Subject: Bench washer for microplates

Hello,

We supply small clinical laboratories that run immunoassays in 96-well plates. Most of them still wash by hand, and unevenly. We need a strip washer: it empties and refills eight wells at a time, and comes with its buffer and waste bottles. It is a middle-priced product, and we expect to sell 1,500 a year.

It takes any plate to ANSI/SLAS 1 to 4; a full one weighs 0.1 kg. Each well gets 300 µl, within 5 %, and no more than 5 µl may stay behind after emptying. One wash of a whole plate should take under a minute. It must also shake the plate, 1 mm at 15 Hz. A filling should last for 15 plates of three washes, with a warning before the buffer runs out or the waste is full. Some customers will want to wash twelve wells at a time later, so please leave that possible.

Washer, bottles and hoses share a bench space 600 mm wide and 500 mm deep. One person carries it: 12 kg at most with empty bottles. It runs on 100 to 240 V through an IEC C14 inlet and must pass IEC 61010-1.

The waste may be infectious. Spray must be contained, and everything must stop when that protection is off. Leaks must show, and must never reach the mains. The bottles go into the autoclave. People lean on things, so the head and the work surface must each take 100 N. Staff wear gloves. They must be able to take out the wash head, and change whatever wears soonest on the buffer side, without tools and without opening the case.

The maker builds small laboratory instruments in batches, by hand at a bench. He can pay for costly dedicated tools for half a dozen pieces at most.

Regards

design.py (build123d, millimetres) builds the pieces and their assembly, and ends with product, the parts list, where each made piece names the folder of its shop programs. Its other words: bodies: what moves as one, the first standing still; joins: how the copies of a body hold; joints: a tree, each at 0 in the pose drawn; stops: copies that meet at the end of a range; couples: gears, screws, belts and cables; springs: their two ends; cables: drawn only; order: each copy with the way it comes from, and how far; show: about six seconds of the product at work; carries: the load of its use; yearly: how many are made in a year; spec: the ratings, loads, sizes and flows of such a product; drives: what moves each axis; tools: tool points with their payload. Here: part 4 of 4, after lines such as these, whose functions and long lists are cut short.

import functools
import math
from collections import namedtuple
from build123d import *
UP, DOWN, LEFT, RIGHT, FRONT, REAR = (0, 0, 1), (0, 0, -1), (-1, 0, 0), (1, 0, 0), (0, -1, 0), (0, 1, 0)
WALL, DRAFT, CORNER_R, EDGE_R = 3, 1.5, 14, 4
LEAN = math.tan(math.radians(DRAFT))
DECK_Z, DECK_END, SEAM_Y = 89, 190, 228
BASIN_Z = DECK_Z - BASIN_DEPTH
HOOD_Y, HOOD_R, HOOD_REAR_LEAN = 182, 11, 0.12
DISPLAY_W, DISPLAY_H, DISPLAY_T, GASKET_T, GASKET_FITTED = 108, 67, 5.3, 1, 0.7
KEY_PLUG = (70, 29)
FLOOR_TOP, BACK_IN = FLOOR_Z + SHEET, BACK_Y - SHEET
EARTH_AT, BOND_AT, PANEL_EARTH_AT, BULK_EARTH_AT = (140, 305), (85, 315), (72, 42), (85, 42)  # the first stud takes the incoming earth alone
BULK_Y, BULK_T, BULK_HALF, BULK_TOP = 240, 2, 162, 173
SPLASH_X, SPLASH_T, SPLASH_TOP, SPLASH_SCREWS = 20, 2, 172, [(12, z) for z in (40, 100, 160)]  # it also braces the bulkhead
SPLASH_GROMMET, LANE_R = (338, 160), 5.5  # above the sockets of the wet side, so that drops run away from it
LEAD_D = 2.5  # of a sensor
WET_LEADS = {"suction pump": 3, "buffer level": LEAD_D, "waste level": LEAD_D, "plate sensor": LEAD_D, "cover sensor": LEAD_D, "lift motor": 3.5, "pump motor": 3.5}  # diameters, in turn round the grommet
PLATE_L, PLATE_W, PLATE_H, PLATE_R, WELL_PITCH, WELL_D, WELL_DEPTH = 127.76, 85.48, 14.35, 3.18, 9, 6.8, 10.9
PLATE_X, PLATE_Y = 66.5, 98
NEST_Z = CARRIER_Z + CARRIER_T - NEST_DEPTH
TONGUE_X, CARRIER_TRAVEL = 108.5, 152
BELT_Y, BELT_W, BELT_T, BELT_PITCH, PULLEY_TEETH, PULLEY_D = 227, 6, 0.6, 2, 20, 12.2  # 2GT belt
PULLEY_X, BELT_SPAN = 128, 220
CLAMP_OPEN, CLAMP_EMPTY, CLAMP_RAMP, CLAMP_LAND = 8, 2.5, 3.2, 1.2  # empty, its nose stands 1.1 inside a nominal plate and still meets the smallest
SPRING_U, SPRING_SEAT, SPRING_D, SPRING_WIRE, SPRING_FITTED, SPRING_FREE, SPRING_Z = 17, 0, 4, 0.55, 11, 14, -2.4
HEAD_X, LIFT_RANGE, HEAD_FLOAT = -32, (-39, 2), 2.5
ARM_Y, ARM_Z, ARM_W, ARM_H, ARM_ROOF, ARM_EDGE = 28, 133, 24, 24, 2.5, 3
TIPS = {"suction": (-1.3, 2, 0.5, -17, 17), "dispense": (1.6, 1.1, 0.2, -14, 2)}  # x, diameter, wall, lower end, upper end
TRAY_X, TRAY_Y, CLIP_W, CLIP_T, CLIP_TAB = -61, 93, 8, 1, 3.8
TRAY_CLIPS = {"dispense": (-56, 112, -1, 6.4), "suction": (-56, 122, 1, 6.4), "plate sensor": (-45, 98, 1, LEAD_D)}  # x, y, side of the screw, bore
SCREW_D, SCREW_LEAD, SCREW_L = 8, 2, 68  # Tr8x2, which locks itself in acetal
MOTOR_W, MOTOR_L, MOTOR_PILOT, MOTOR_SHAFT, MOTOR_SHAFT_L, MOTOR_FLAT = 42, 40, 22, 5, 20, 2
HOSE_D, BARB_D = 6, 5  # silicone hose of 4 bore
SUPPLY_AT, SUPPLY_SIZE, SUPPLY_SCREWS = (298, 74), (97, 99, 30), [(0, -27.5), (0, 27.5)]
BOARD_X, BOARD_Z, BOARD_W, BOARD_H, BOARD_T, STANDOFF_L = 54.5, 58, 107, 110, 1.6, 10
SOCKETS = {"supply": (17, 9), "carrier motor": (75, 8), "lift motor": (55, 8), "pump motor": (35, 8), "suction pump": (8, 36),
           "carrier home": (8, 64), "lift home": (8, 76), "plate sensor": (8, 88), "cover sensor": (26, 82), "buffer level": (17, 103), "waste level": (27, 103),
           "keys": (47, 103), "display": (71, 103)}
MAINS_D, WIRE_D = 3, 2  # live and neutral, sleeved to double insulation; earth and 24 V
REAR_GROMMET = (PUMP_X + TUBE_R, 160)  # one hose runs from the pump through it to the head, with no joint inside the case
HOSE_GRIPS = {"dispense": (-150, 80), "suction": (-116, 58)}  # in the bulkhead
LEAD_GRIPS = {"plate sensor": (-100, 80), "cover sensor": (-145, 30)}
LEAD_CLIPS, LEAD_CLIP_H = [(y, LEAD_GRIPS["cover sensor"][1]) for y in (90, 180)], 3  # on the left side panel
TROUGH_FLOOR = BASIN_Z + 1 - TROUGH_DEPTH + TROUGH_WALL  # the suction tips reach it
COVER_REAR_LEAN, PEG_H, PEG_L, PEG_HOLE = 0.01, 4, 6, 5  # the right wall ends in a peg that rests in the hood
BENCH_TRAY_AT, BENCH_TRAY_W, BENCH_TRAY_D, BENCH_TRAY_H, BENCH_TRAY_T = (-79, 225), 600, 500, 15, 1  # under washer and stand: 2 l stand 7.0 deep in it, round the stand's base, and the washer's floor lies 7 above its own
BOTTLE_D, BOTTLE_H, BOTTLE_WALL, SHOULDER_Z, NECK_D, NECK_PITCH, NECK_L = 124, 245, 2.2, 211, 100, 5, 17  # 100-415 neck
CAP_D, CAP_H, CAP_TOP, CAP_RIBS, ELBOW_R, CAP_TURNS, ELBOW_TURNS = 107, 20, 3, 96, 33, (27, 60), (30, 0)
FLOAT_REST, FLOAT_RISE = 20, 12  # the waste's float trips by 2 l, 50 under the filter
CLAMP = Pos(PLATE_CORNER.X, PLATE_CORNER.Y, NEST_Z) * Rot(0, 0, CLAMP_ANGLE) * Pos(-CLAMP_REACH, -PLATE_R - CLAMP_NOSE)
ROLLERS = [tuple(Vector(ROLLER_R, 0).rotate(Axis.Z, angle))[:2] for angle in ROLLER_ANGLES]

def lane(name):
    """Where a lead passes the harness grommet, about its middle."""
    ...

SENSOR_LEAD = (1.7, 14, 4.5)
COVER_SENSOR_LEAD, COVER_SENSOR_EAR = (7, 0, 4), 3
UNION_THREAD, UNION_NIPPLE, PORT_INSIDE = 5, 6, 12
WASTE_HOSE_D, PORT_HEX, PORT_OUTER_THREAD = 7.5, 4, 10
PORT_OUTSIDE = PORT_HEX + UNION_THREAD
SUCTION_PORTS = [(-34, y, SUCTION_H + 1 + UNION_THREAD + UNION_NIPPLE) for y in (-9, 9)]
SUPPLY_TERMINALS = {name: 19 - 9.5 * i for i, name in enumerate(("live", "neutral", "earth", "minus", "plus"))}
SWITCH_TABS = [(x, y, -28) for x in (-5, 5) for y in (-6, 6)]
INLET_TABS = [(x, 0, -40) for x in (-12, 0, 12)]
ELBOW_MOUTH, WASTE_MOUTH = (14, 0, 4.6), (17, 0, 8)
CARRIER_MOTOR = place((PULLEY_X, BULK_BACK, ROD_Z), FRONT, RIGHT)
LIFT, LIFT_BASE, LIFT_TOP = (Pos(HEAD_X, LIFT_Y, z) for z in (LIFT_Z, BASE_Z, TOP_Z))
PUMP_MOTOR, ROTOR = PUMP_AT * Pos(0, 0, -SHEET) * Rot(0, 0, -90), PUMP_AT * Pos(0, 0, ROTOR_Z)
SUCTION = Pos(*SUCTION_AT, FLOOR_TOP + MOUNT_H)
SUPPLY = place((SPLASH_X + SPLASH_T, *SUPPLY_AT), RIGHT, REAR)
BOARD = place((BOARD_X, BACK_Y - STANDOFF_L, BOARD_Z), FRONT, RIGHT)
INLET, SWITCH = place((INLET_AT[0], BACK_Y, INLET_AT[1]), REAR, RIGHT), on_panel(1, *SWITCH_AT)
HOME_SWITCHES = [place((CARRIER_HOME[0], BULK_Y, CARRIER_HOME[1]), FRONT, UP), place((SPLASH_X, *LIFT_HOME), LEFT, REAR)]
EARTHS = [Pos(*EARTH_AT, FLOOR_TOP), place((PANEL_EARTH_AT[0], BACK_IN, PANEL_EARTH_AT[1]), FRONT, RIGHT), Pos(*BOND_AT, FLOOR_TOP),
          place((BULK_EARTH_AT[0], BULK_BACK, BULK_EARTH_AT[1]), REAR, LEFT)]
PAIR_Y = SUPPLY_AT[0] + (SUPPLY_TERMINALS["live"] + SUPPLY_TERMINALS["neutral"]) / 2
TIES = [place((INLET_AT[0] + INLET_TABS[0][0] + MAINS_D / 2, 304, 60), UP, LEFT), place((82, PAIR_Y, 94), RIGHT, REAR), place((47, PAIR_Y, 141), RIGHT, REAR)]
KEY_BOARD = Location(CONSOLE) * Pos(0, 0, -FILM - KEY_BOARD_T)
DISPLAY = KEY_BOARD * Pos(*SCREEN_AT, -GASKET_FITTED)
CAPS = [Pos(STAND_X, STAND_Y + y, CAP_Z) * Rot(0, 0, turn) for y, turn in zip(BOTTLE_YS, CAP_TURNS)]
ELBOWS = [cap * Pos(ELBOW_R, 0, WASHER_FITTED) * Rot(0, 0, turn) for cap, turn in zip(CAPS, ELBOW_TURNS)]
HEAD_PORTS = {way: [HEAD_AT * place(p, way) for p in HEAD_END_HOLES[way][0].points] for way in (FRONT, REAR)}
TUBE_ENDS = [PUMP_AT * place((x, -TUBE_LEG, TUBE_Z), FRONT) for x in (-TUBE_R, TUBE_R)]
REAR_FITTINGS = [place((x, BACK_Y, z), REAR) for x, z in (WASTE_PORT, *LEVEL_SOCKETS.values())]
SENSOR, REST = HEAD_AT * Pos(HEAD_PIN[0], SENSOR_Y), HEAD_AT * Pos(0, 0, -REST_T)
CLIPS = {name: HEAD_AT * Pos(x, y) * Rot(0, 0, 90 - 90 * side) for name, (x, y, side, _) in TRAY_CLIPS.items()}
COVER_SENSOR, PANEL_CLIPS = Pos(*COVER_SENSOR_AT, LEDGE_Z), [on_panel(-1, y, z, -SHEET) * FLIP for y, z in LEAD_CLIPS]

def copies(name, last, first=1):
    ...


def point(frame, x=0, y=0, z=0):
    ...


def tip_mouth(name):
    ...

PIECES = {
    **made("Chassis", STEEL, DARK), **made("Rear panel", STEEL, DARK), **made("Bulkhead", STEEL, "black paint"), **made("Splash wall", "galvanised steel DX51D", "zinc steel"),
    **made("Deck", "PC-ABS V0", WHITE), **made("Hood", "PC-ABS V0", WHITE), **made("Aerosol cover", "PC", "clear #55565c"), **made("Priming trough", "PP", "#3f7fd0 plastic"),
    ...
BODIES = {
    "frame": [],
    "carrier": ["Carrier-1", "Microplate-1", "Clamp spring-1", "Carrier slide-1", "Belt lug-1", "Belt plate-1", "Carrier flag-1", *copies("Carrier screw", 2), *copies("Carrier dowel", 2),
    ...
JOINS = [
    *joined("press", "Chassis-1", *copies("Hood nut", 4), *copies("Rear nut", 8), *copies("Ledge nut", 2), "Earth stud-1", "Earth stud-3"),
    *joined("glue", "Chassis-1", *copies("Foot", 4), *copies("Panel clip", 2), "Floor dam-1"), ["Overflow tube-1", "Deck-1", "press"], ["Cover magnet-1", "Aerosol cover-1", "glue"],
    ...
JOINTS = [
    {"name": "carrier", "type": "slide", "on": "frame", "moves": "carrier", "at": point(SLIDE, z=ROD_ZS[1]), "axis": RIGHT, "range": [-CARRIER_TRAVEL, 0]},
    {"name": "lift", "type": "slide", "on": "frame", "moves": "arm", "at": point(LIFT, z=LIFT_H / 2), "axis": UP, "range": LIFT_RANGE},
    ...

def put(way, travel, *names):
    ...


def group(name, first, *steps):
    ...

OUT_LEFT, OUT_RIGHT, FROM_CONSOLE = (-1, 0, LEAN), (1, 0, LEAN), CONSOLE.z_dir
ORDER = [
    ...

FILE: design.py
    group("mechanism", "Bulkhead-1",
          put(UP, 10, *copies("Floor nut", 4)), put(REAR, 8, *copies("Switch nut", 2)), put(FRONT, 15, *copies("Hose grommet", 2), *copies("Lead grip", 2), "Earth stud-4"),
          put(REAR, 15, "Earth tag-4"), put(REAR, 15, "Earth lock washer-4"), put(REAR, 15, "Earth nut-4"),
          put(REAR, 30, "Carrier motor-1", "Carrier motor shaft-1"), put(FRONT, 12, *copies("Motor screw", 4)),
          put(FRONT, 25, "Belt pulley-1"), put(UP, 12, "Pulley set screw-1"),
          put(FRONT, 15, "Idler spacer-1"), put(FRONT, 15, "Idler wheel-1", "Idler sleeve-1"), put(FRONT, 30, "Idler screw-1"), put(REAR, 12, "Idler washer-1"), put(REAR, 12, "Idler nut-1"),
          put(FRONT, 15, "Home switch-1"), put(FRONT, 12, *copies("Switch screw", 2)),
          put(FRONT, 60, "@carrier guide"), put(REAR, 10, *copies("Block washer", 4)), put(REAR, 15, *copies("Block screw", 4)),
          {"put": ["Belt-1"], "in_place": "threaded"}, put(UP, 10, "Belt plate-1"), put(UP, 14, *copies("Belt screw", 2)),
          put(REAR, 30, "@lift"), put(FRONT, 15, *copies("Lift screw", 4))),
    put(UP, 200, "@mechanism"), put(DOWN, 12, *copies("Floor screw", 4)),
    group("splash wall", "Splash wall-1",
          put(REAR, 8, *copies("Wall nut", 3)), put(FRONT, 8, *copies("Wall nut", 6, 4)), put(RIGHT, 10, *copies("Switch nut", 4, 3), "Harness grommet-1", "Power supply-1"),
          put(LEFT, 12, *copies("Supply screw", 2), "Home switch-2"), put(LEFT, 12, *copies("Switch screw", 4, 3)), put(DOWN, 25, "Wall seal-1")),
    put(UP, 200, "@splash wall"), put(FRONT, 12, *copies("Wall screw", 3)),
    put(UP, 110, "Deck-1"), put(DOWN, 85, *copies("Deck screw", 4), "Overflow tube-1"), put(UP, 30, "Priming trough-1"),
    group("carrier", "Carrier-1",
          put(UP, 15, "Clamp spring-1"), put(UP, 15, "Plate clamp-1"), put(DOWN, 10, "Clamp washer-1"), put(DOWN, 12, "Clamp screw-1")),
    put(UP, 30, "@carrier"), put(UP, 20, *copies("Carrier screw", 2)),
    group("plug 1", "Gallery plug-1", put(REAR, 18, "Port seal-1")), group("plug 2", "Gallery plug-2", put(REAR, 18, "Port seal-2")),
    group("barb 1", "Head barb-1", put(FRONT, 18, "Port seal-3")), group("barb 2", "Head barb-2", put(FRONT, 18, "Port seal-4")),
    group("head", "Wash head-1",
          put(DOWN, 25, *copies("Suction tip", 8), *copies("Dispense tip", 8)), put(REAR, 10, "Head pin-1"),
          put(FRONT, 20, "@plug 1"), put(FRONT, 20, "@plug 2"), put(REAR, 20, "@barb 1"), put(REAR, 20, "@barb 2")),
    group("head rest", "Head rest-1",
          put(DOWN, 8, *copies("Clip nut", 3)), put(UP, 10, "Plate sensor-1", *copies("Hose clip", 2), "Lead clip-1"), put(DOWN, 12, "Sensor screw-1"), put(UP, 12, *copies("Clip screw", 3))),
    group("arm", "Head arm-1",
          put(DOWN, 12, *copies("Rest dowel", 2)), put(DOWN, 30, "@head"), put(DOWN, 15, "@head rest"), put(DOWN, 10, "Head plate-1"), put(DOWN, 12, "Thumb screw-1", *copies("Rest screw", 2))),
    put(FRONT, 280, "@arm"), put(REAR, 30, *copies("Arm screw", 2)),
    group("rotor", "Pump rotor-1",
          *[put(Vector(x, 0, -y).normalized(), 15, f"Pump roller-{i}") for i, (x, y) in enumerate(ROLLERS, 1)], put(REAR, 20, *copies("Roller pin", 4))),
    group("pump body", "Pump body-1", put(REAR, 10, *copies("Lid insert", 2))),
    group("rear panel", "Rear panel-1",
          put(REAR, 15, *copies("Standoff", 6), "Earth stud-2"), put(FRONT, 15, *copies("Pump nut", 2), "Rear grommet-1", "Earth tag-2"), put(FRONT, 15, "Earth lock washer-2"), put(FRONT, 15, "Earth nut-2"),
          put(REAR, 45, "Mains inlet-1", "Liquid port-1", *copies("Level socket", 2)),
          put(FRONT, 25, *copies("Panel nut", 3), "Main board-1"), put(FRONT, 15, *copies("Board screw", 6), "Hose nut-3"), put(REAR, 15, "Waste hose nut-1"), put(FRONT, 25, "Inlet boot-1"),
          put(FRONT, 30, "Pump motor-1", "Pump motor shaft-1"), put(REAR, 12, *copies("Motor screw", 8, 5)), put(REAR, 25, "@pump body"), put(REAR, 25, *copies("Pump screw", 2)), put(REAR, 25, "@rotor"),
          put(UP, 35, "Rotor set screw-1"), {"put": ["Pump tube-1"], "in_place": "wound"}, put(UP, 15, *copies("Tube union", 2)),
          put(REAR, 10, "Pump lid-1"), put(REAR, 12, *copies("Lid screw", 2))),
    {"put": ["@rear panel"], "path": [[-1.5, 0, 0], [0, 3, 0], [-3.5, 0, 0], [0, 0, 200]]},  # its last move sets the USB socket into the side panel
    put(REAR, 12, *copies("Rear screw", 11)), put(OUT_RIGHT, 35, "Mains switch-1"),
    {"put": ["Switch boot-1"], "path": [[-24, 0, -24 * LEAN], [0, 0, 120]]}, {"put": copies("Cable tie", 3), "in_place": "tied"},
    group("console", "Key board-1", put(-FROM_CONSOLE, 10, *copies("Display post", 2), "Display gasket-1"), put(-FROM_CONSOLE, 12, "Display-1"),
          put(FROM_CONSOLE, 10, "Display pane-1"), put(FROM_CONSOLE, 10, "Keypad film-1")),
    group("hood", "Hood-1", put(FROM_CONSOLE, 20, "@console"), put(-FROM_CONSOLE, 10, "Display strap-1"), put(-FROM_CONSOLE, 12, *copies("Strap screw", 2))),
    put(UP, 120, "@hood"), put(OUT_LEFT, 12, *copies("Hood screw", 2)), put(OUT_RIGHT, 12, *copies("Hood screw", 4, 3)),
    put(UP, 30, "Microplate-1"),
    group("cover", "Aerosol cover-1", put(OUT_LEFT, 8, "Cover magnet-1")),
    {"put": ["@cover"], "turn": {"at": [0, HOOD_Y + WALL + 1, DECK_Z], "axis": RIGHT, "angle": -1.5}, "path": [[0, -PEG_L - 2, 0], [0, 0, 90]]},
    group("stand", "Stand base-1",
          put(UP, 10, *copies("Stand post", 7)), put(DOWN, 12, *copies("Base screw", 7), *copies("Stand foot", 4)), put(UP, 10, "Stand ring-1"), put(UP, 12, *copies("Ring screw", 7))),
    put(LEFT, 30, "@stand"), put(UP, 120, *copies("Bottle", 2)),
    group("buffer cap", "Bottle cap-1",
          put(DOWN, 25, "Cap seal-1", "Vent filter-1", "Stem seal-1"), put(DOWN, 30, "Buffer level stem-1", "Buffer float-1"), put(UP, 25, "Stem nut-1", "Code ring-1"), put(UP, 30, "Buffer elbow-1"), put(DOWN, 25, "Elbow nut-1"),
          put(DOWN, 15, "Dip tube-1"), put(DOWN, 15, "Inlet filter-1")),
    group("waste cap", "Waste cap-1",
          put(DOWN, 25, "Cap seal-2", "Vent filter-2", "Relief valve-1", "Stem seal-2"), put(DOWN, 30, "Waste level stem-1", "Waste float-1"), put(UP, 25, "Stem nut-2", "Code ring-2"), put(UP, 30, "Waste elbow-1"),
          put(DOWN, 25, "Elbow nut-2"), put(DOWN, 15, "Waste spout-1"), put(Vector(RIGHT).rotate(Axis.Z, CAP_TURNS[1] + ELBOW_TURNS[1]), 15, "Waste hose nut-2")),
    *[{"put": [name], "path": [[0, 0, 12], [0, 0, rise]], "lead": NECK_PITCH, "at": point(at)} for name, rise, at in zip(("@buffer cap", "@waste cap"), (240, 110), CAPS)],
    put(DOWN, 30, "Bench tray-1"),  # washer and stand are set down on it
]


def run(d, finish, *corners, radius=None, moving=(), **more):
    """A cable or hose along straight lines that meet in bends. moving: the bodies that carry its first points."""
    corners, marks = [Vector(*c) for c in corners], []
    lengths = [(b - a).length for a, b in zip(corners, corners[1:])]
    ways = [(b - a).normalized() for a, b in zip(corners, corners[1:])]
    for i, corner in enumerate(corners[1:-1]):
        room = min(lengths[i] / (2 if i else 1), lengths[i + 1] / (2 if i + 2 < len(lengths) else 1)) - 0.1
        reach = min((radius or 3.2 * d) * math.tan(math.radians(ways[i].get_angle(ways[i + 1])) / 2), room)
        marks += [(corner - ways[i] * reach, ways[i]), (corner + ways[i + 1] * reach, ways[i + 1])]
    marks = [(corners[0], ways[0]), *marks, (corners[-1], ways[-1])]
    bodies = [*moving, *["frame"] * len(marks)]
    return {"d": d, "finish": finish, "through": [[body, [round(v, 2) for v in at], [round(v, 3) for v in way]] for body, (at, way) in zip(bodies, marks)], **more}


def socket(name, out=22):
    """A lead's start at its socket on the main board, and its first corner."""
    return point(BOARD, *SOCKETS[name], BOARD_T), point(BOARD, *SOCKETS[name], BOARD_T + out)


def in_lane(name, x):
    """A corner in line with a lead's lane of the harness grommet."""
    return x, SPLASH_GROMMET[0] + lane(name).X, SPLASH_GROMMET[1] + lane(name).Y


def wet_lead(name, finish, before, x, *after, **more):
    """A lead from the main board through its lane of the harness grommet, out to x."""
    return run(WET_LEADS[name], finish, *before, in_lane(name, SPLASH_X + 22), in_lane(name, x), *after, **more)


def terminal(name, rise):
    """The last corners of a wire that comes down on a terminal of the supply."""
    x, top = SUPPLY_TERMINALS[name], SUPPLY_SIZE[1] / 2 - 1
    return point(SUPPLY, x, top + rise, 38), point(SUPPLY, x, top + rise, 13), point(SUPPLY, x, top, 13)


def tab(frame, at, out):
    return point(frame, *at), point(frame, at[0], at[1], at[2] - out)


def to_tie(name, side):
    """The corners of a mains wire from the tie behind the switch, through the tie over the supply, to its terminal."""
    y, (x, _, top), (_, _, low) = PAIR_Y + side * MAINS_D / 2, TIES[2].position, TIES[1].position
    end = terminal(name, 0)[2]
    return (TIES[1].position.X + 5, y, low), (x + 14, y, low), (x + 14, y, top), (end[0], y, top), end


def behind_grip(name, y):
    """A corner in line with a grip of the bulkhead."""
    x, z = {**HOSE_GRIPS, **LEAD_GRIPS}[name]
    return x, y, z


def service_loop(name, d, finish, body, start, *after, radius, **more):
    """From its start along the arm, out of its side, and through a clip to the tray's edge. From there it hangs in a loop to its grip in the bulkhead:
    slack for the lift, and for drawing the head out."""
    x, y, z = point(CLIPS[name], z=TRAY_CLIPS[name][3] / 2 + CLIP_T)
    on_arm = run(d, finish, start, (start[0], y, start[2]), (x + CLIP_W, y, z), (HEAD_X + TRAY_X, y, z), radius=radius, moving=(body, *["arm"] * 5))
    behind = run(d, finish, behind_grip(name, BULK_Y - 4), *after, radius=radius, **more)
    return {**behind, "through": on_arm["through"] + behind["through"]}


def to_rear(fitting, length, out):
    """The last corner and the end of a lead that meets a fitting of the rear panel."""
    return point(REAR_FITTINGS[fitting], z=length + out), point(REAR_FITTINGS[fitting], z=length)


SENSOR_START, HOSE_STARTS = point(SENSOR, *SENSOR_LEAD), [point(at, z=13) for at in HEAD_PORTS[REAR]]
PUMP_IN, PUMP_OUT = (point(at, z=11) for at in TUBE_ENDS)
MOTOR_SOCKET = (0, MOTOR_W / 2 + 6, 5 - MOTOR_L)
LEAD, HOSE, GREY = "black rubber", "clear #f0f0ec", "#77777e rubber"

# Mains, 100 to 240 V, 0.9 A: inlet with fuse T2A and filter -> both poles of the rocker switch -> supply. Live and neutral are sleeved, booted at the tabs,
# tied to each other near each end, and laid 12 or more from every low-voltage lead.
# Earth: inlet -> a chassis stud of its own; a second chassis stud -> supply, rear panel and bulkhead.
# 24 V, 3.2 A: supply -> J1 of the main board, fuse 3 A. 5 V, 1 A: U5, from 24 V. 3.3 V, 0.3 A: U6, from 5 V.
# Carrier, lift and pump motors, 0.6, 0.45 and 1.2 A a phase: drivers U4, U3, U2 -> J2, J3, J4, four cores each. No brakes: the lift's screw locks itself.
# Suction pump, 24 V, 0.45 A, 2 A to start: Q1, 17 A, with 5 V on its gate from U9 -> J5. Home switches, 5 V: J6, J7. Reed floats: J9, J10, by the rear sockets.
# Plate sensor, 5 V: J8. While the head is lifted or missing, or this lead is broken, gate U10 passes no downward step to the lift's driver.
# Keys: J11, twelve cores. The stop key has a line of its own, which clears latch U8; that turns off all three drivers and Q1 without the controller. Display, 5 V: J12.
# Cover sensor, 5 V: J15. While the aerosol cover is off, or this lead is broken, Q3 holds the stop line down.
# USB host port, 5 V, 0.5 A through fuse F2: J13. ESD array U11 clamps both data lines and VBUS at the socket
CABLES = [
    run(MAINS_D, "brown plastic", *tab(INLET, INLET_TABS[2], 29), point(TIES[0], -MAINS_D / 2, 0, -18), point(TIES[0], -MAINS_D / 2, 0, 8), *tab(SWITCH, SWITCH_TABS[2], 32)[::-1]),
    run(MAINS_D, "blue plastic", *tab(INLET, INLET_TABS[0], 29), point(TIES[0], MAINS_D / 2, 0, 4), *tab(SWITCH, SWITCH_TABS[0], 35)[::-1]),
    run(WIRE_D, "green plastic", *tab(INLET, INLET_TABS[1], 21), (115, EARTH_AT[1] + 7, FLOOR_TOP + 3), point(EARTHS[0], -5.5, 0, 1.2)),
    run(MAINS_D, "brown plastic", *tab(SWITCH, SWITCH_TABS[3], 24), *to_tie("live", 1)),
    run(MAINS_D, "blue plastic", *tab(SWITCH, SWITCH_TABS[1], 24), *to_tie("neutral", -1)),
    run(WIRE_D, "green plastic", point(EARTHS[2], -5.5, 0, 2), (59, 298, FLOOR_TOP + 3), *terminal("earth", 13)),
    run(WIRE_D, "green plastic", point(EARTHS[2], 0, 5.5, 1.2), point(EARTHS[2], 0, 20, 3), point(EARTHS[1], 0, -22, 30), point(EARTHS[1], 0, -5.5, 1.2)),
    run(WIRE_D, "green plastic", point(EARTHS[2], 0, -5.5, 3), point(EARTHS[2], 0, -45, 5), point(EARTHS[3], 0, -18, 6), point(EARTHS[3], 0, -5.5, 1.2)),
    run(WIRE_D, "black plastic", point(BOARD, 15, 9, BOARD_T), point(BOARD, 15, 9, 75), *terminal("minus", 13)),
    run(WIRE_D, "red plastic", point(BOARD, 19, 9, BOARD_T), point(BOARD, 19, 9, 84), *terminal("plus", 13)),
    run(3.5, LEAD, *socket("carrier motor", 16), (PULLEY_X, 345, 135), (PULLEY_X, 277, 135), point(CARRIER_MOTOR, *MOTOR_SOCKET), cores=4),
    wet_lead("lift motor", LEAD, [*socket("lift motor", 18), (110, 338, 150)], 0, (0, 316, 32), point(LIFT_BASE, 0, 51, MOTOR_SOCKET[2]), point(LIFT_BASE, *MOTOR_SOCKET), cores=4),
    wet_lead("pump motor", LEAD, [*socket("pump motor", 18), (90, 343, 150)], -10, point(PUMP_MOTOR, 0, 100, MOTOR_SOCKET[2]), point(PUMP_MOTOR, *MOTOR_SOCKET), cores=4),
    wet_lead("suction pump", LEAD, [*socket("suction pump", 14), (46, 348, 108), (54, 348, 150)], -20, (-40, 322, 90), point(SUCTION, 54, 0, 21), point(SUCTION, 36, 0, 21), cores=2),
    run(LEAD_D, GREY, *socket("carrier home", 12), (82, 334, 126), (85, 266, 126), point(HOME_SWITCHES[0], z=-26), point(HOME_SWITCHES[0], z=-5), cores=3),
    run(LEAD_D, GREY, *socket("lift home", 12), (84, 346, 158), (84, 300, 158), point(HOME_SWITCHES[1], z=-30), point(HOME_SWITCHES[1], z=-5), cores=3),
    service_loop("plate sensor", LEAD_D, GREY, "arm", SENSOR_START, behind_grip("plate sensor", 254), (-92, 254, 128), (-75, 305, 158), in_lane("plate sensor", -15),
                 in_lane("plate sensor", SPLASH_X + 22), *socket("plate sensor", 38)[::-1], radius=10, cores=3),
    run(LEAD_D, GREY, point(COVER_SENSOR, *COVER_SENSOR_LEAD), point(COVER_SENSOR, 22, *COVER_SENSOR_LEAD[1:]), (-134, 33, 30), point(PANEL_CLIPS[0], 20, 0, LEAD_CLIP_H), point(PANEL_CLIPS[1], -15, 0, LEAD_CLIP_H),
        behind_grip("cover sensor", 220), behind_grip("cover sensor", 256), (-80, 256, 30), (-80, 256, 120), (-70, 300, 150), in_lane("cover sensor", -15), in_lane("cover sensor", SPLASH_X + 54),
        *socket("cover sensor", 24)[::-1], cores=3),
    wet_lead("buffer level", GREY, socket("buffer level", 19), -42, *to_rear(1, -13, -18), cores=2),
    wet_lead("waste level", GREY, socket("waste level", 25), -10, *to_rear(2, -13, -24), cores=2),
    # Both console leads lie in a loop, so that the hood lifts off before they are unplugged.
    run(5, GREY, *socket("keys", 35), (148, 292, 178), (148, 254, 184), (32, 258, 184), (32, 218, 180), point(KEY_BOARD, *KEY_PLUG, -18), point(KEY_BOARD, *KEY_PLUG), cores=12),

    run(4, GREY, *socket("display", 20), (150, 335, 196), (150, 280, 196), (30, 275, 196), (30, 318, 196), point(DISPLAY, 0, 23, -36), point(DISPLAY, 0, 23, -DISPLAY_T - 3), cores=8),
    # Buffer: bottle -> dispense pump -> head. Waste: head -> suction pump -> rear port -> bottle.
    # Union nuts clamp the waste hoses at the pump, at both ends of the rear port and at the cap; the other ends are pushed on barbs.
    run(HOSE_D, HOSE, point(ELBOWS[0], *ELBOW_MOUTH), point(ELBOWS[0], 34, 0, 2), (-194, 224, 218), (-181, 254, 163), (-181, 330, 105), (-181, 415, 140), (PUMP_IN[0], PUMP_IN[1], 160), PUMP_IN, radius=30),
    service_loop("dispense", HOSE_D, HOSE, "head", HOSE_STARTS[1], behind_grip("dispense", 262), (-150, 262, 140), (PUMP_OUT[0], 340, REAR_GROMMET[1]), (PUMP_OUT[0], 400, REAR_GROMMET[1]),
                 point(TUBE_ENDS[1], z=14), PUMP_OUT, radius=18),
    service_loop("suction", HOSE_D, HOSE, "head", HOSE_STARTS[0], behind_grip("suction", 262), (-110, 262, 115), point(SUCTION, *SUCTION_PORTS[0][:2], 96), point(SUCTION, *SUCTION_PORTS[0]), radius=18),
    run(HOSE_D, HOSE, point(SUCTION, *SUCTION_PORTS[1]), point(SUCTION, *SUCTION_PORTS[1][:2], 89), *to_rear(0, -PORT_INSIDE - UNION_NIPPLE, -35), radius=18),
    run(WASTE_HOSE_D, HOSE, point(ELBOWS[1], *WASTE_MOUTH), point(ELBOWS[1], 48, 0, 7.4), (-200, 382, 226), (-175, 430, 150), (-120, 445, 120), *to_rear(0, PORT_OUTSIDE + UNION_NIPPLE, 45), radius=60),
    run(3, GREY, point(CAPS[0], z=17), point(CAPS[0], z=28), (-236, 176, 286), (-218, 207, 243), (-186, 262, 170), (-186, 335, 125), (-180, 426, 150), *to_rear(1, 20, 28), radius=40, cores=2),
    run(3, GREY, point(CAPS[1], z=8.5), point(CAPS[1], z=25), (-246, 315, 279), (-234, 351, 236), (-203, 386, 171), (-165, 436, 162), *to_rear(2, 20, 36), radius=40, cores=2),
]

COLUMNS = [HEAD_X - PLATE_X + WELL_PITCH * (5.5 - i) for i in range(12)]
WELL_BOTTOM, TROUGH_LEVEL = (z + 0.3 - ARM_Z - TIPS["suction"][3] for z in (NEST_Z + PLATE_H - WELL_DEPTH, TROUGH_FLOOR))
SHOW = [{"move": {"lift": TROUGH_LEVEL}, "seconds": 0.7}, {"move": {"dispense": 720}, "seconds": 0.5}, {"move": {"lift": 0}, "seconds": 0.7}]
for turns, column in enumerate((0, 1, 11), 3):
    SHOW += [{"move": {"carrier": COLUMNS[column]}, "seconds": 0.3 if column == 1 else 0.7}, {"move": {"lift": WELL_BOTTOM}, "seconds": 0.35},
             {"move": {"lift": -2, "dispense": 360 * turns}, "seconds": 0.4}]
SHOW += [{"move": {"carrier": 0, "lift": 0}, "seconds": 1}]

product = {
    "name": "Microplate strip washer",
    "yearly": 1500,
    "pieces": PIECES,
    "bodies": BODIES,
    "joins": JOINS,
    "joints": JOINTS,
    "stops": [{"joint": "carrier", "at": 0, "between": ["Carrier slide-1", "End buffer-2"]},
              {"joint": "carrier", "at": -CARRIER_TRAVEL, "between": ["Carrier slide-1", "End buffer-1"]},
              {"joint": "lift", "at": LIFT_RANGE[0], "between": ["Lift bushing-1", "Lift base-1"]},
              {"joint": "lift", "at": LIFT_RANGE[1], "between": ["Lift bushing-2", "Lift top-1"]},
              {"joint": "head float", "at": 0, "between": ["Wash head-1", "Head plate-1"]},
              {"joint": "head float", "at": HEAD_FLOAT, "between": ["Wash head-1", "Head arm-1"]},
              {"joint": "plate clamp", "at": 0, "between": ["Plate clamp-1", "Microplate-1"]},
              {"joint": "plate clamp", "at": -CLAMP_OPEN, "between": ["Plate clamp-1", "Carrier-1"]},
              *[{"joint": f"{name.lower()} float", "at": at, "between": [f"{name} float-1", f"{name} level stem-1"]} for name in ("Buffer", "Waste") for at in (0, FLOAT_RISE)]],
    "couples": [{"follows": "carrier pulley", "drive": "carrier", "ratio": 360 / (PULLEY_TEETH * BELT_PITCH), "between": ["Belt pulley-1", "Belt lug-1"], "belt": "Belt-1"},
                {"follows": "idler", "drive": "carrier pulley", "between": ["Idler wheel-1", "Belt pulley-1"], "belt": "Belt-1"},
                {"follows": "lift screw", "drive": "lift", "ratio": -360 / SCREW_LEAD, "between": ["Lead screw-1", "Lift nut-1"]}],
    "springs": [{"copy": "Clamp spring-1", "from": ["carrier", point(CLAMP, SPRING_U, SPRING_SEAT - SPRING_FITTED, SPRING_Z)], "to": ["clamp", point(CLAMP, SPRING_U, SPRING_SEAT, SPRING_Z)]}],
    # Carrier: at 0.6 A, half its current, 0.1 N m, 0.16 at most, on the 12.7 pulley; it also shakes the plate, 1 mm at 15 Hz with 8 N.
    # Lift: at 0.45 A, 0.05 N m, 0.13 at most, on the 2 mm lead at 30%. Dispense: 0.5 ml a turn, 150 ml/min at 300 rpm.
    "drives": [{"joint": "carrier", "by": ["Carrier motor-1", "Carrier motor shaft-1"], "rated": 15, "peak": 25, "speed": 150},
               {"joint": "lift", "by": ["Lift motor-1", "Lead screw-1"], "rated": 40, "peak": 120, "speed": 30},
               {"joint": "dispense", "by": ["Pump motor-1", "Pump motor shaft-1"], "rated": 0.25, "peak": 0.32, "speed": 1800}],
    "tools": [{"on": "Carrier-1", "at": [PLATE_X, PLATE_Y, NEST_Z], "payload_kg": 0.1}],
    "carries": [{"on": ["Carrier-1"], "newtons": 10}],  # a hand that seats a plate
    "cables": CABLES,
    "order": ORDER,
    "show": SHOW,
    # 8 kg for the instrument, an estimated 1.1 kg for the stand, the empty bottles and the plate, and 0.3 kg for the tray
    "spec": {"grams": 9400, "volts": 230, "watts": 75, "size": [BENCH_TRAY_W, BENCH_TRAY_D, None],
             "loads": [{"on": "Head arm-1", "newtons": 100, "way": DOWN, "at": [HEAD_X, ARM_Y + 5, ARM_Z + ARM_H]},  # a hand that leans on it
                       {"on": "Deck-1", "newtons": 100, "way": DOWN, "at": [-100, PLATE_Y, BASIN_Z]}],
             "flows": [{"of": "water", "bar": 0.5, "in": point(TUBE_ENDS[0], z=9), "out": point(TUBE_ENDS[1], z=9), "bore": 2},
                       {"of": "water", "bar": 0.5, "in": point(HEAD_PORTS[REAR][1], z=12), "out": tip_mouth("dispense"), "bore": 0.6},
                       {"of": "water", "bar": 0.5, "in": tip_mouth("suction"), "out": point(HEAD_PORTS[REAR][0], z=12), "bore": 0.9}]},
}
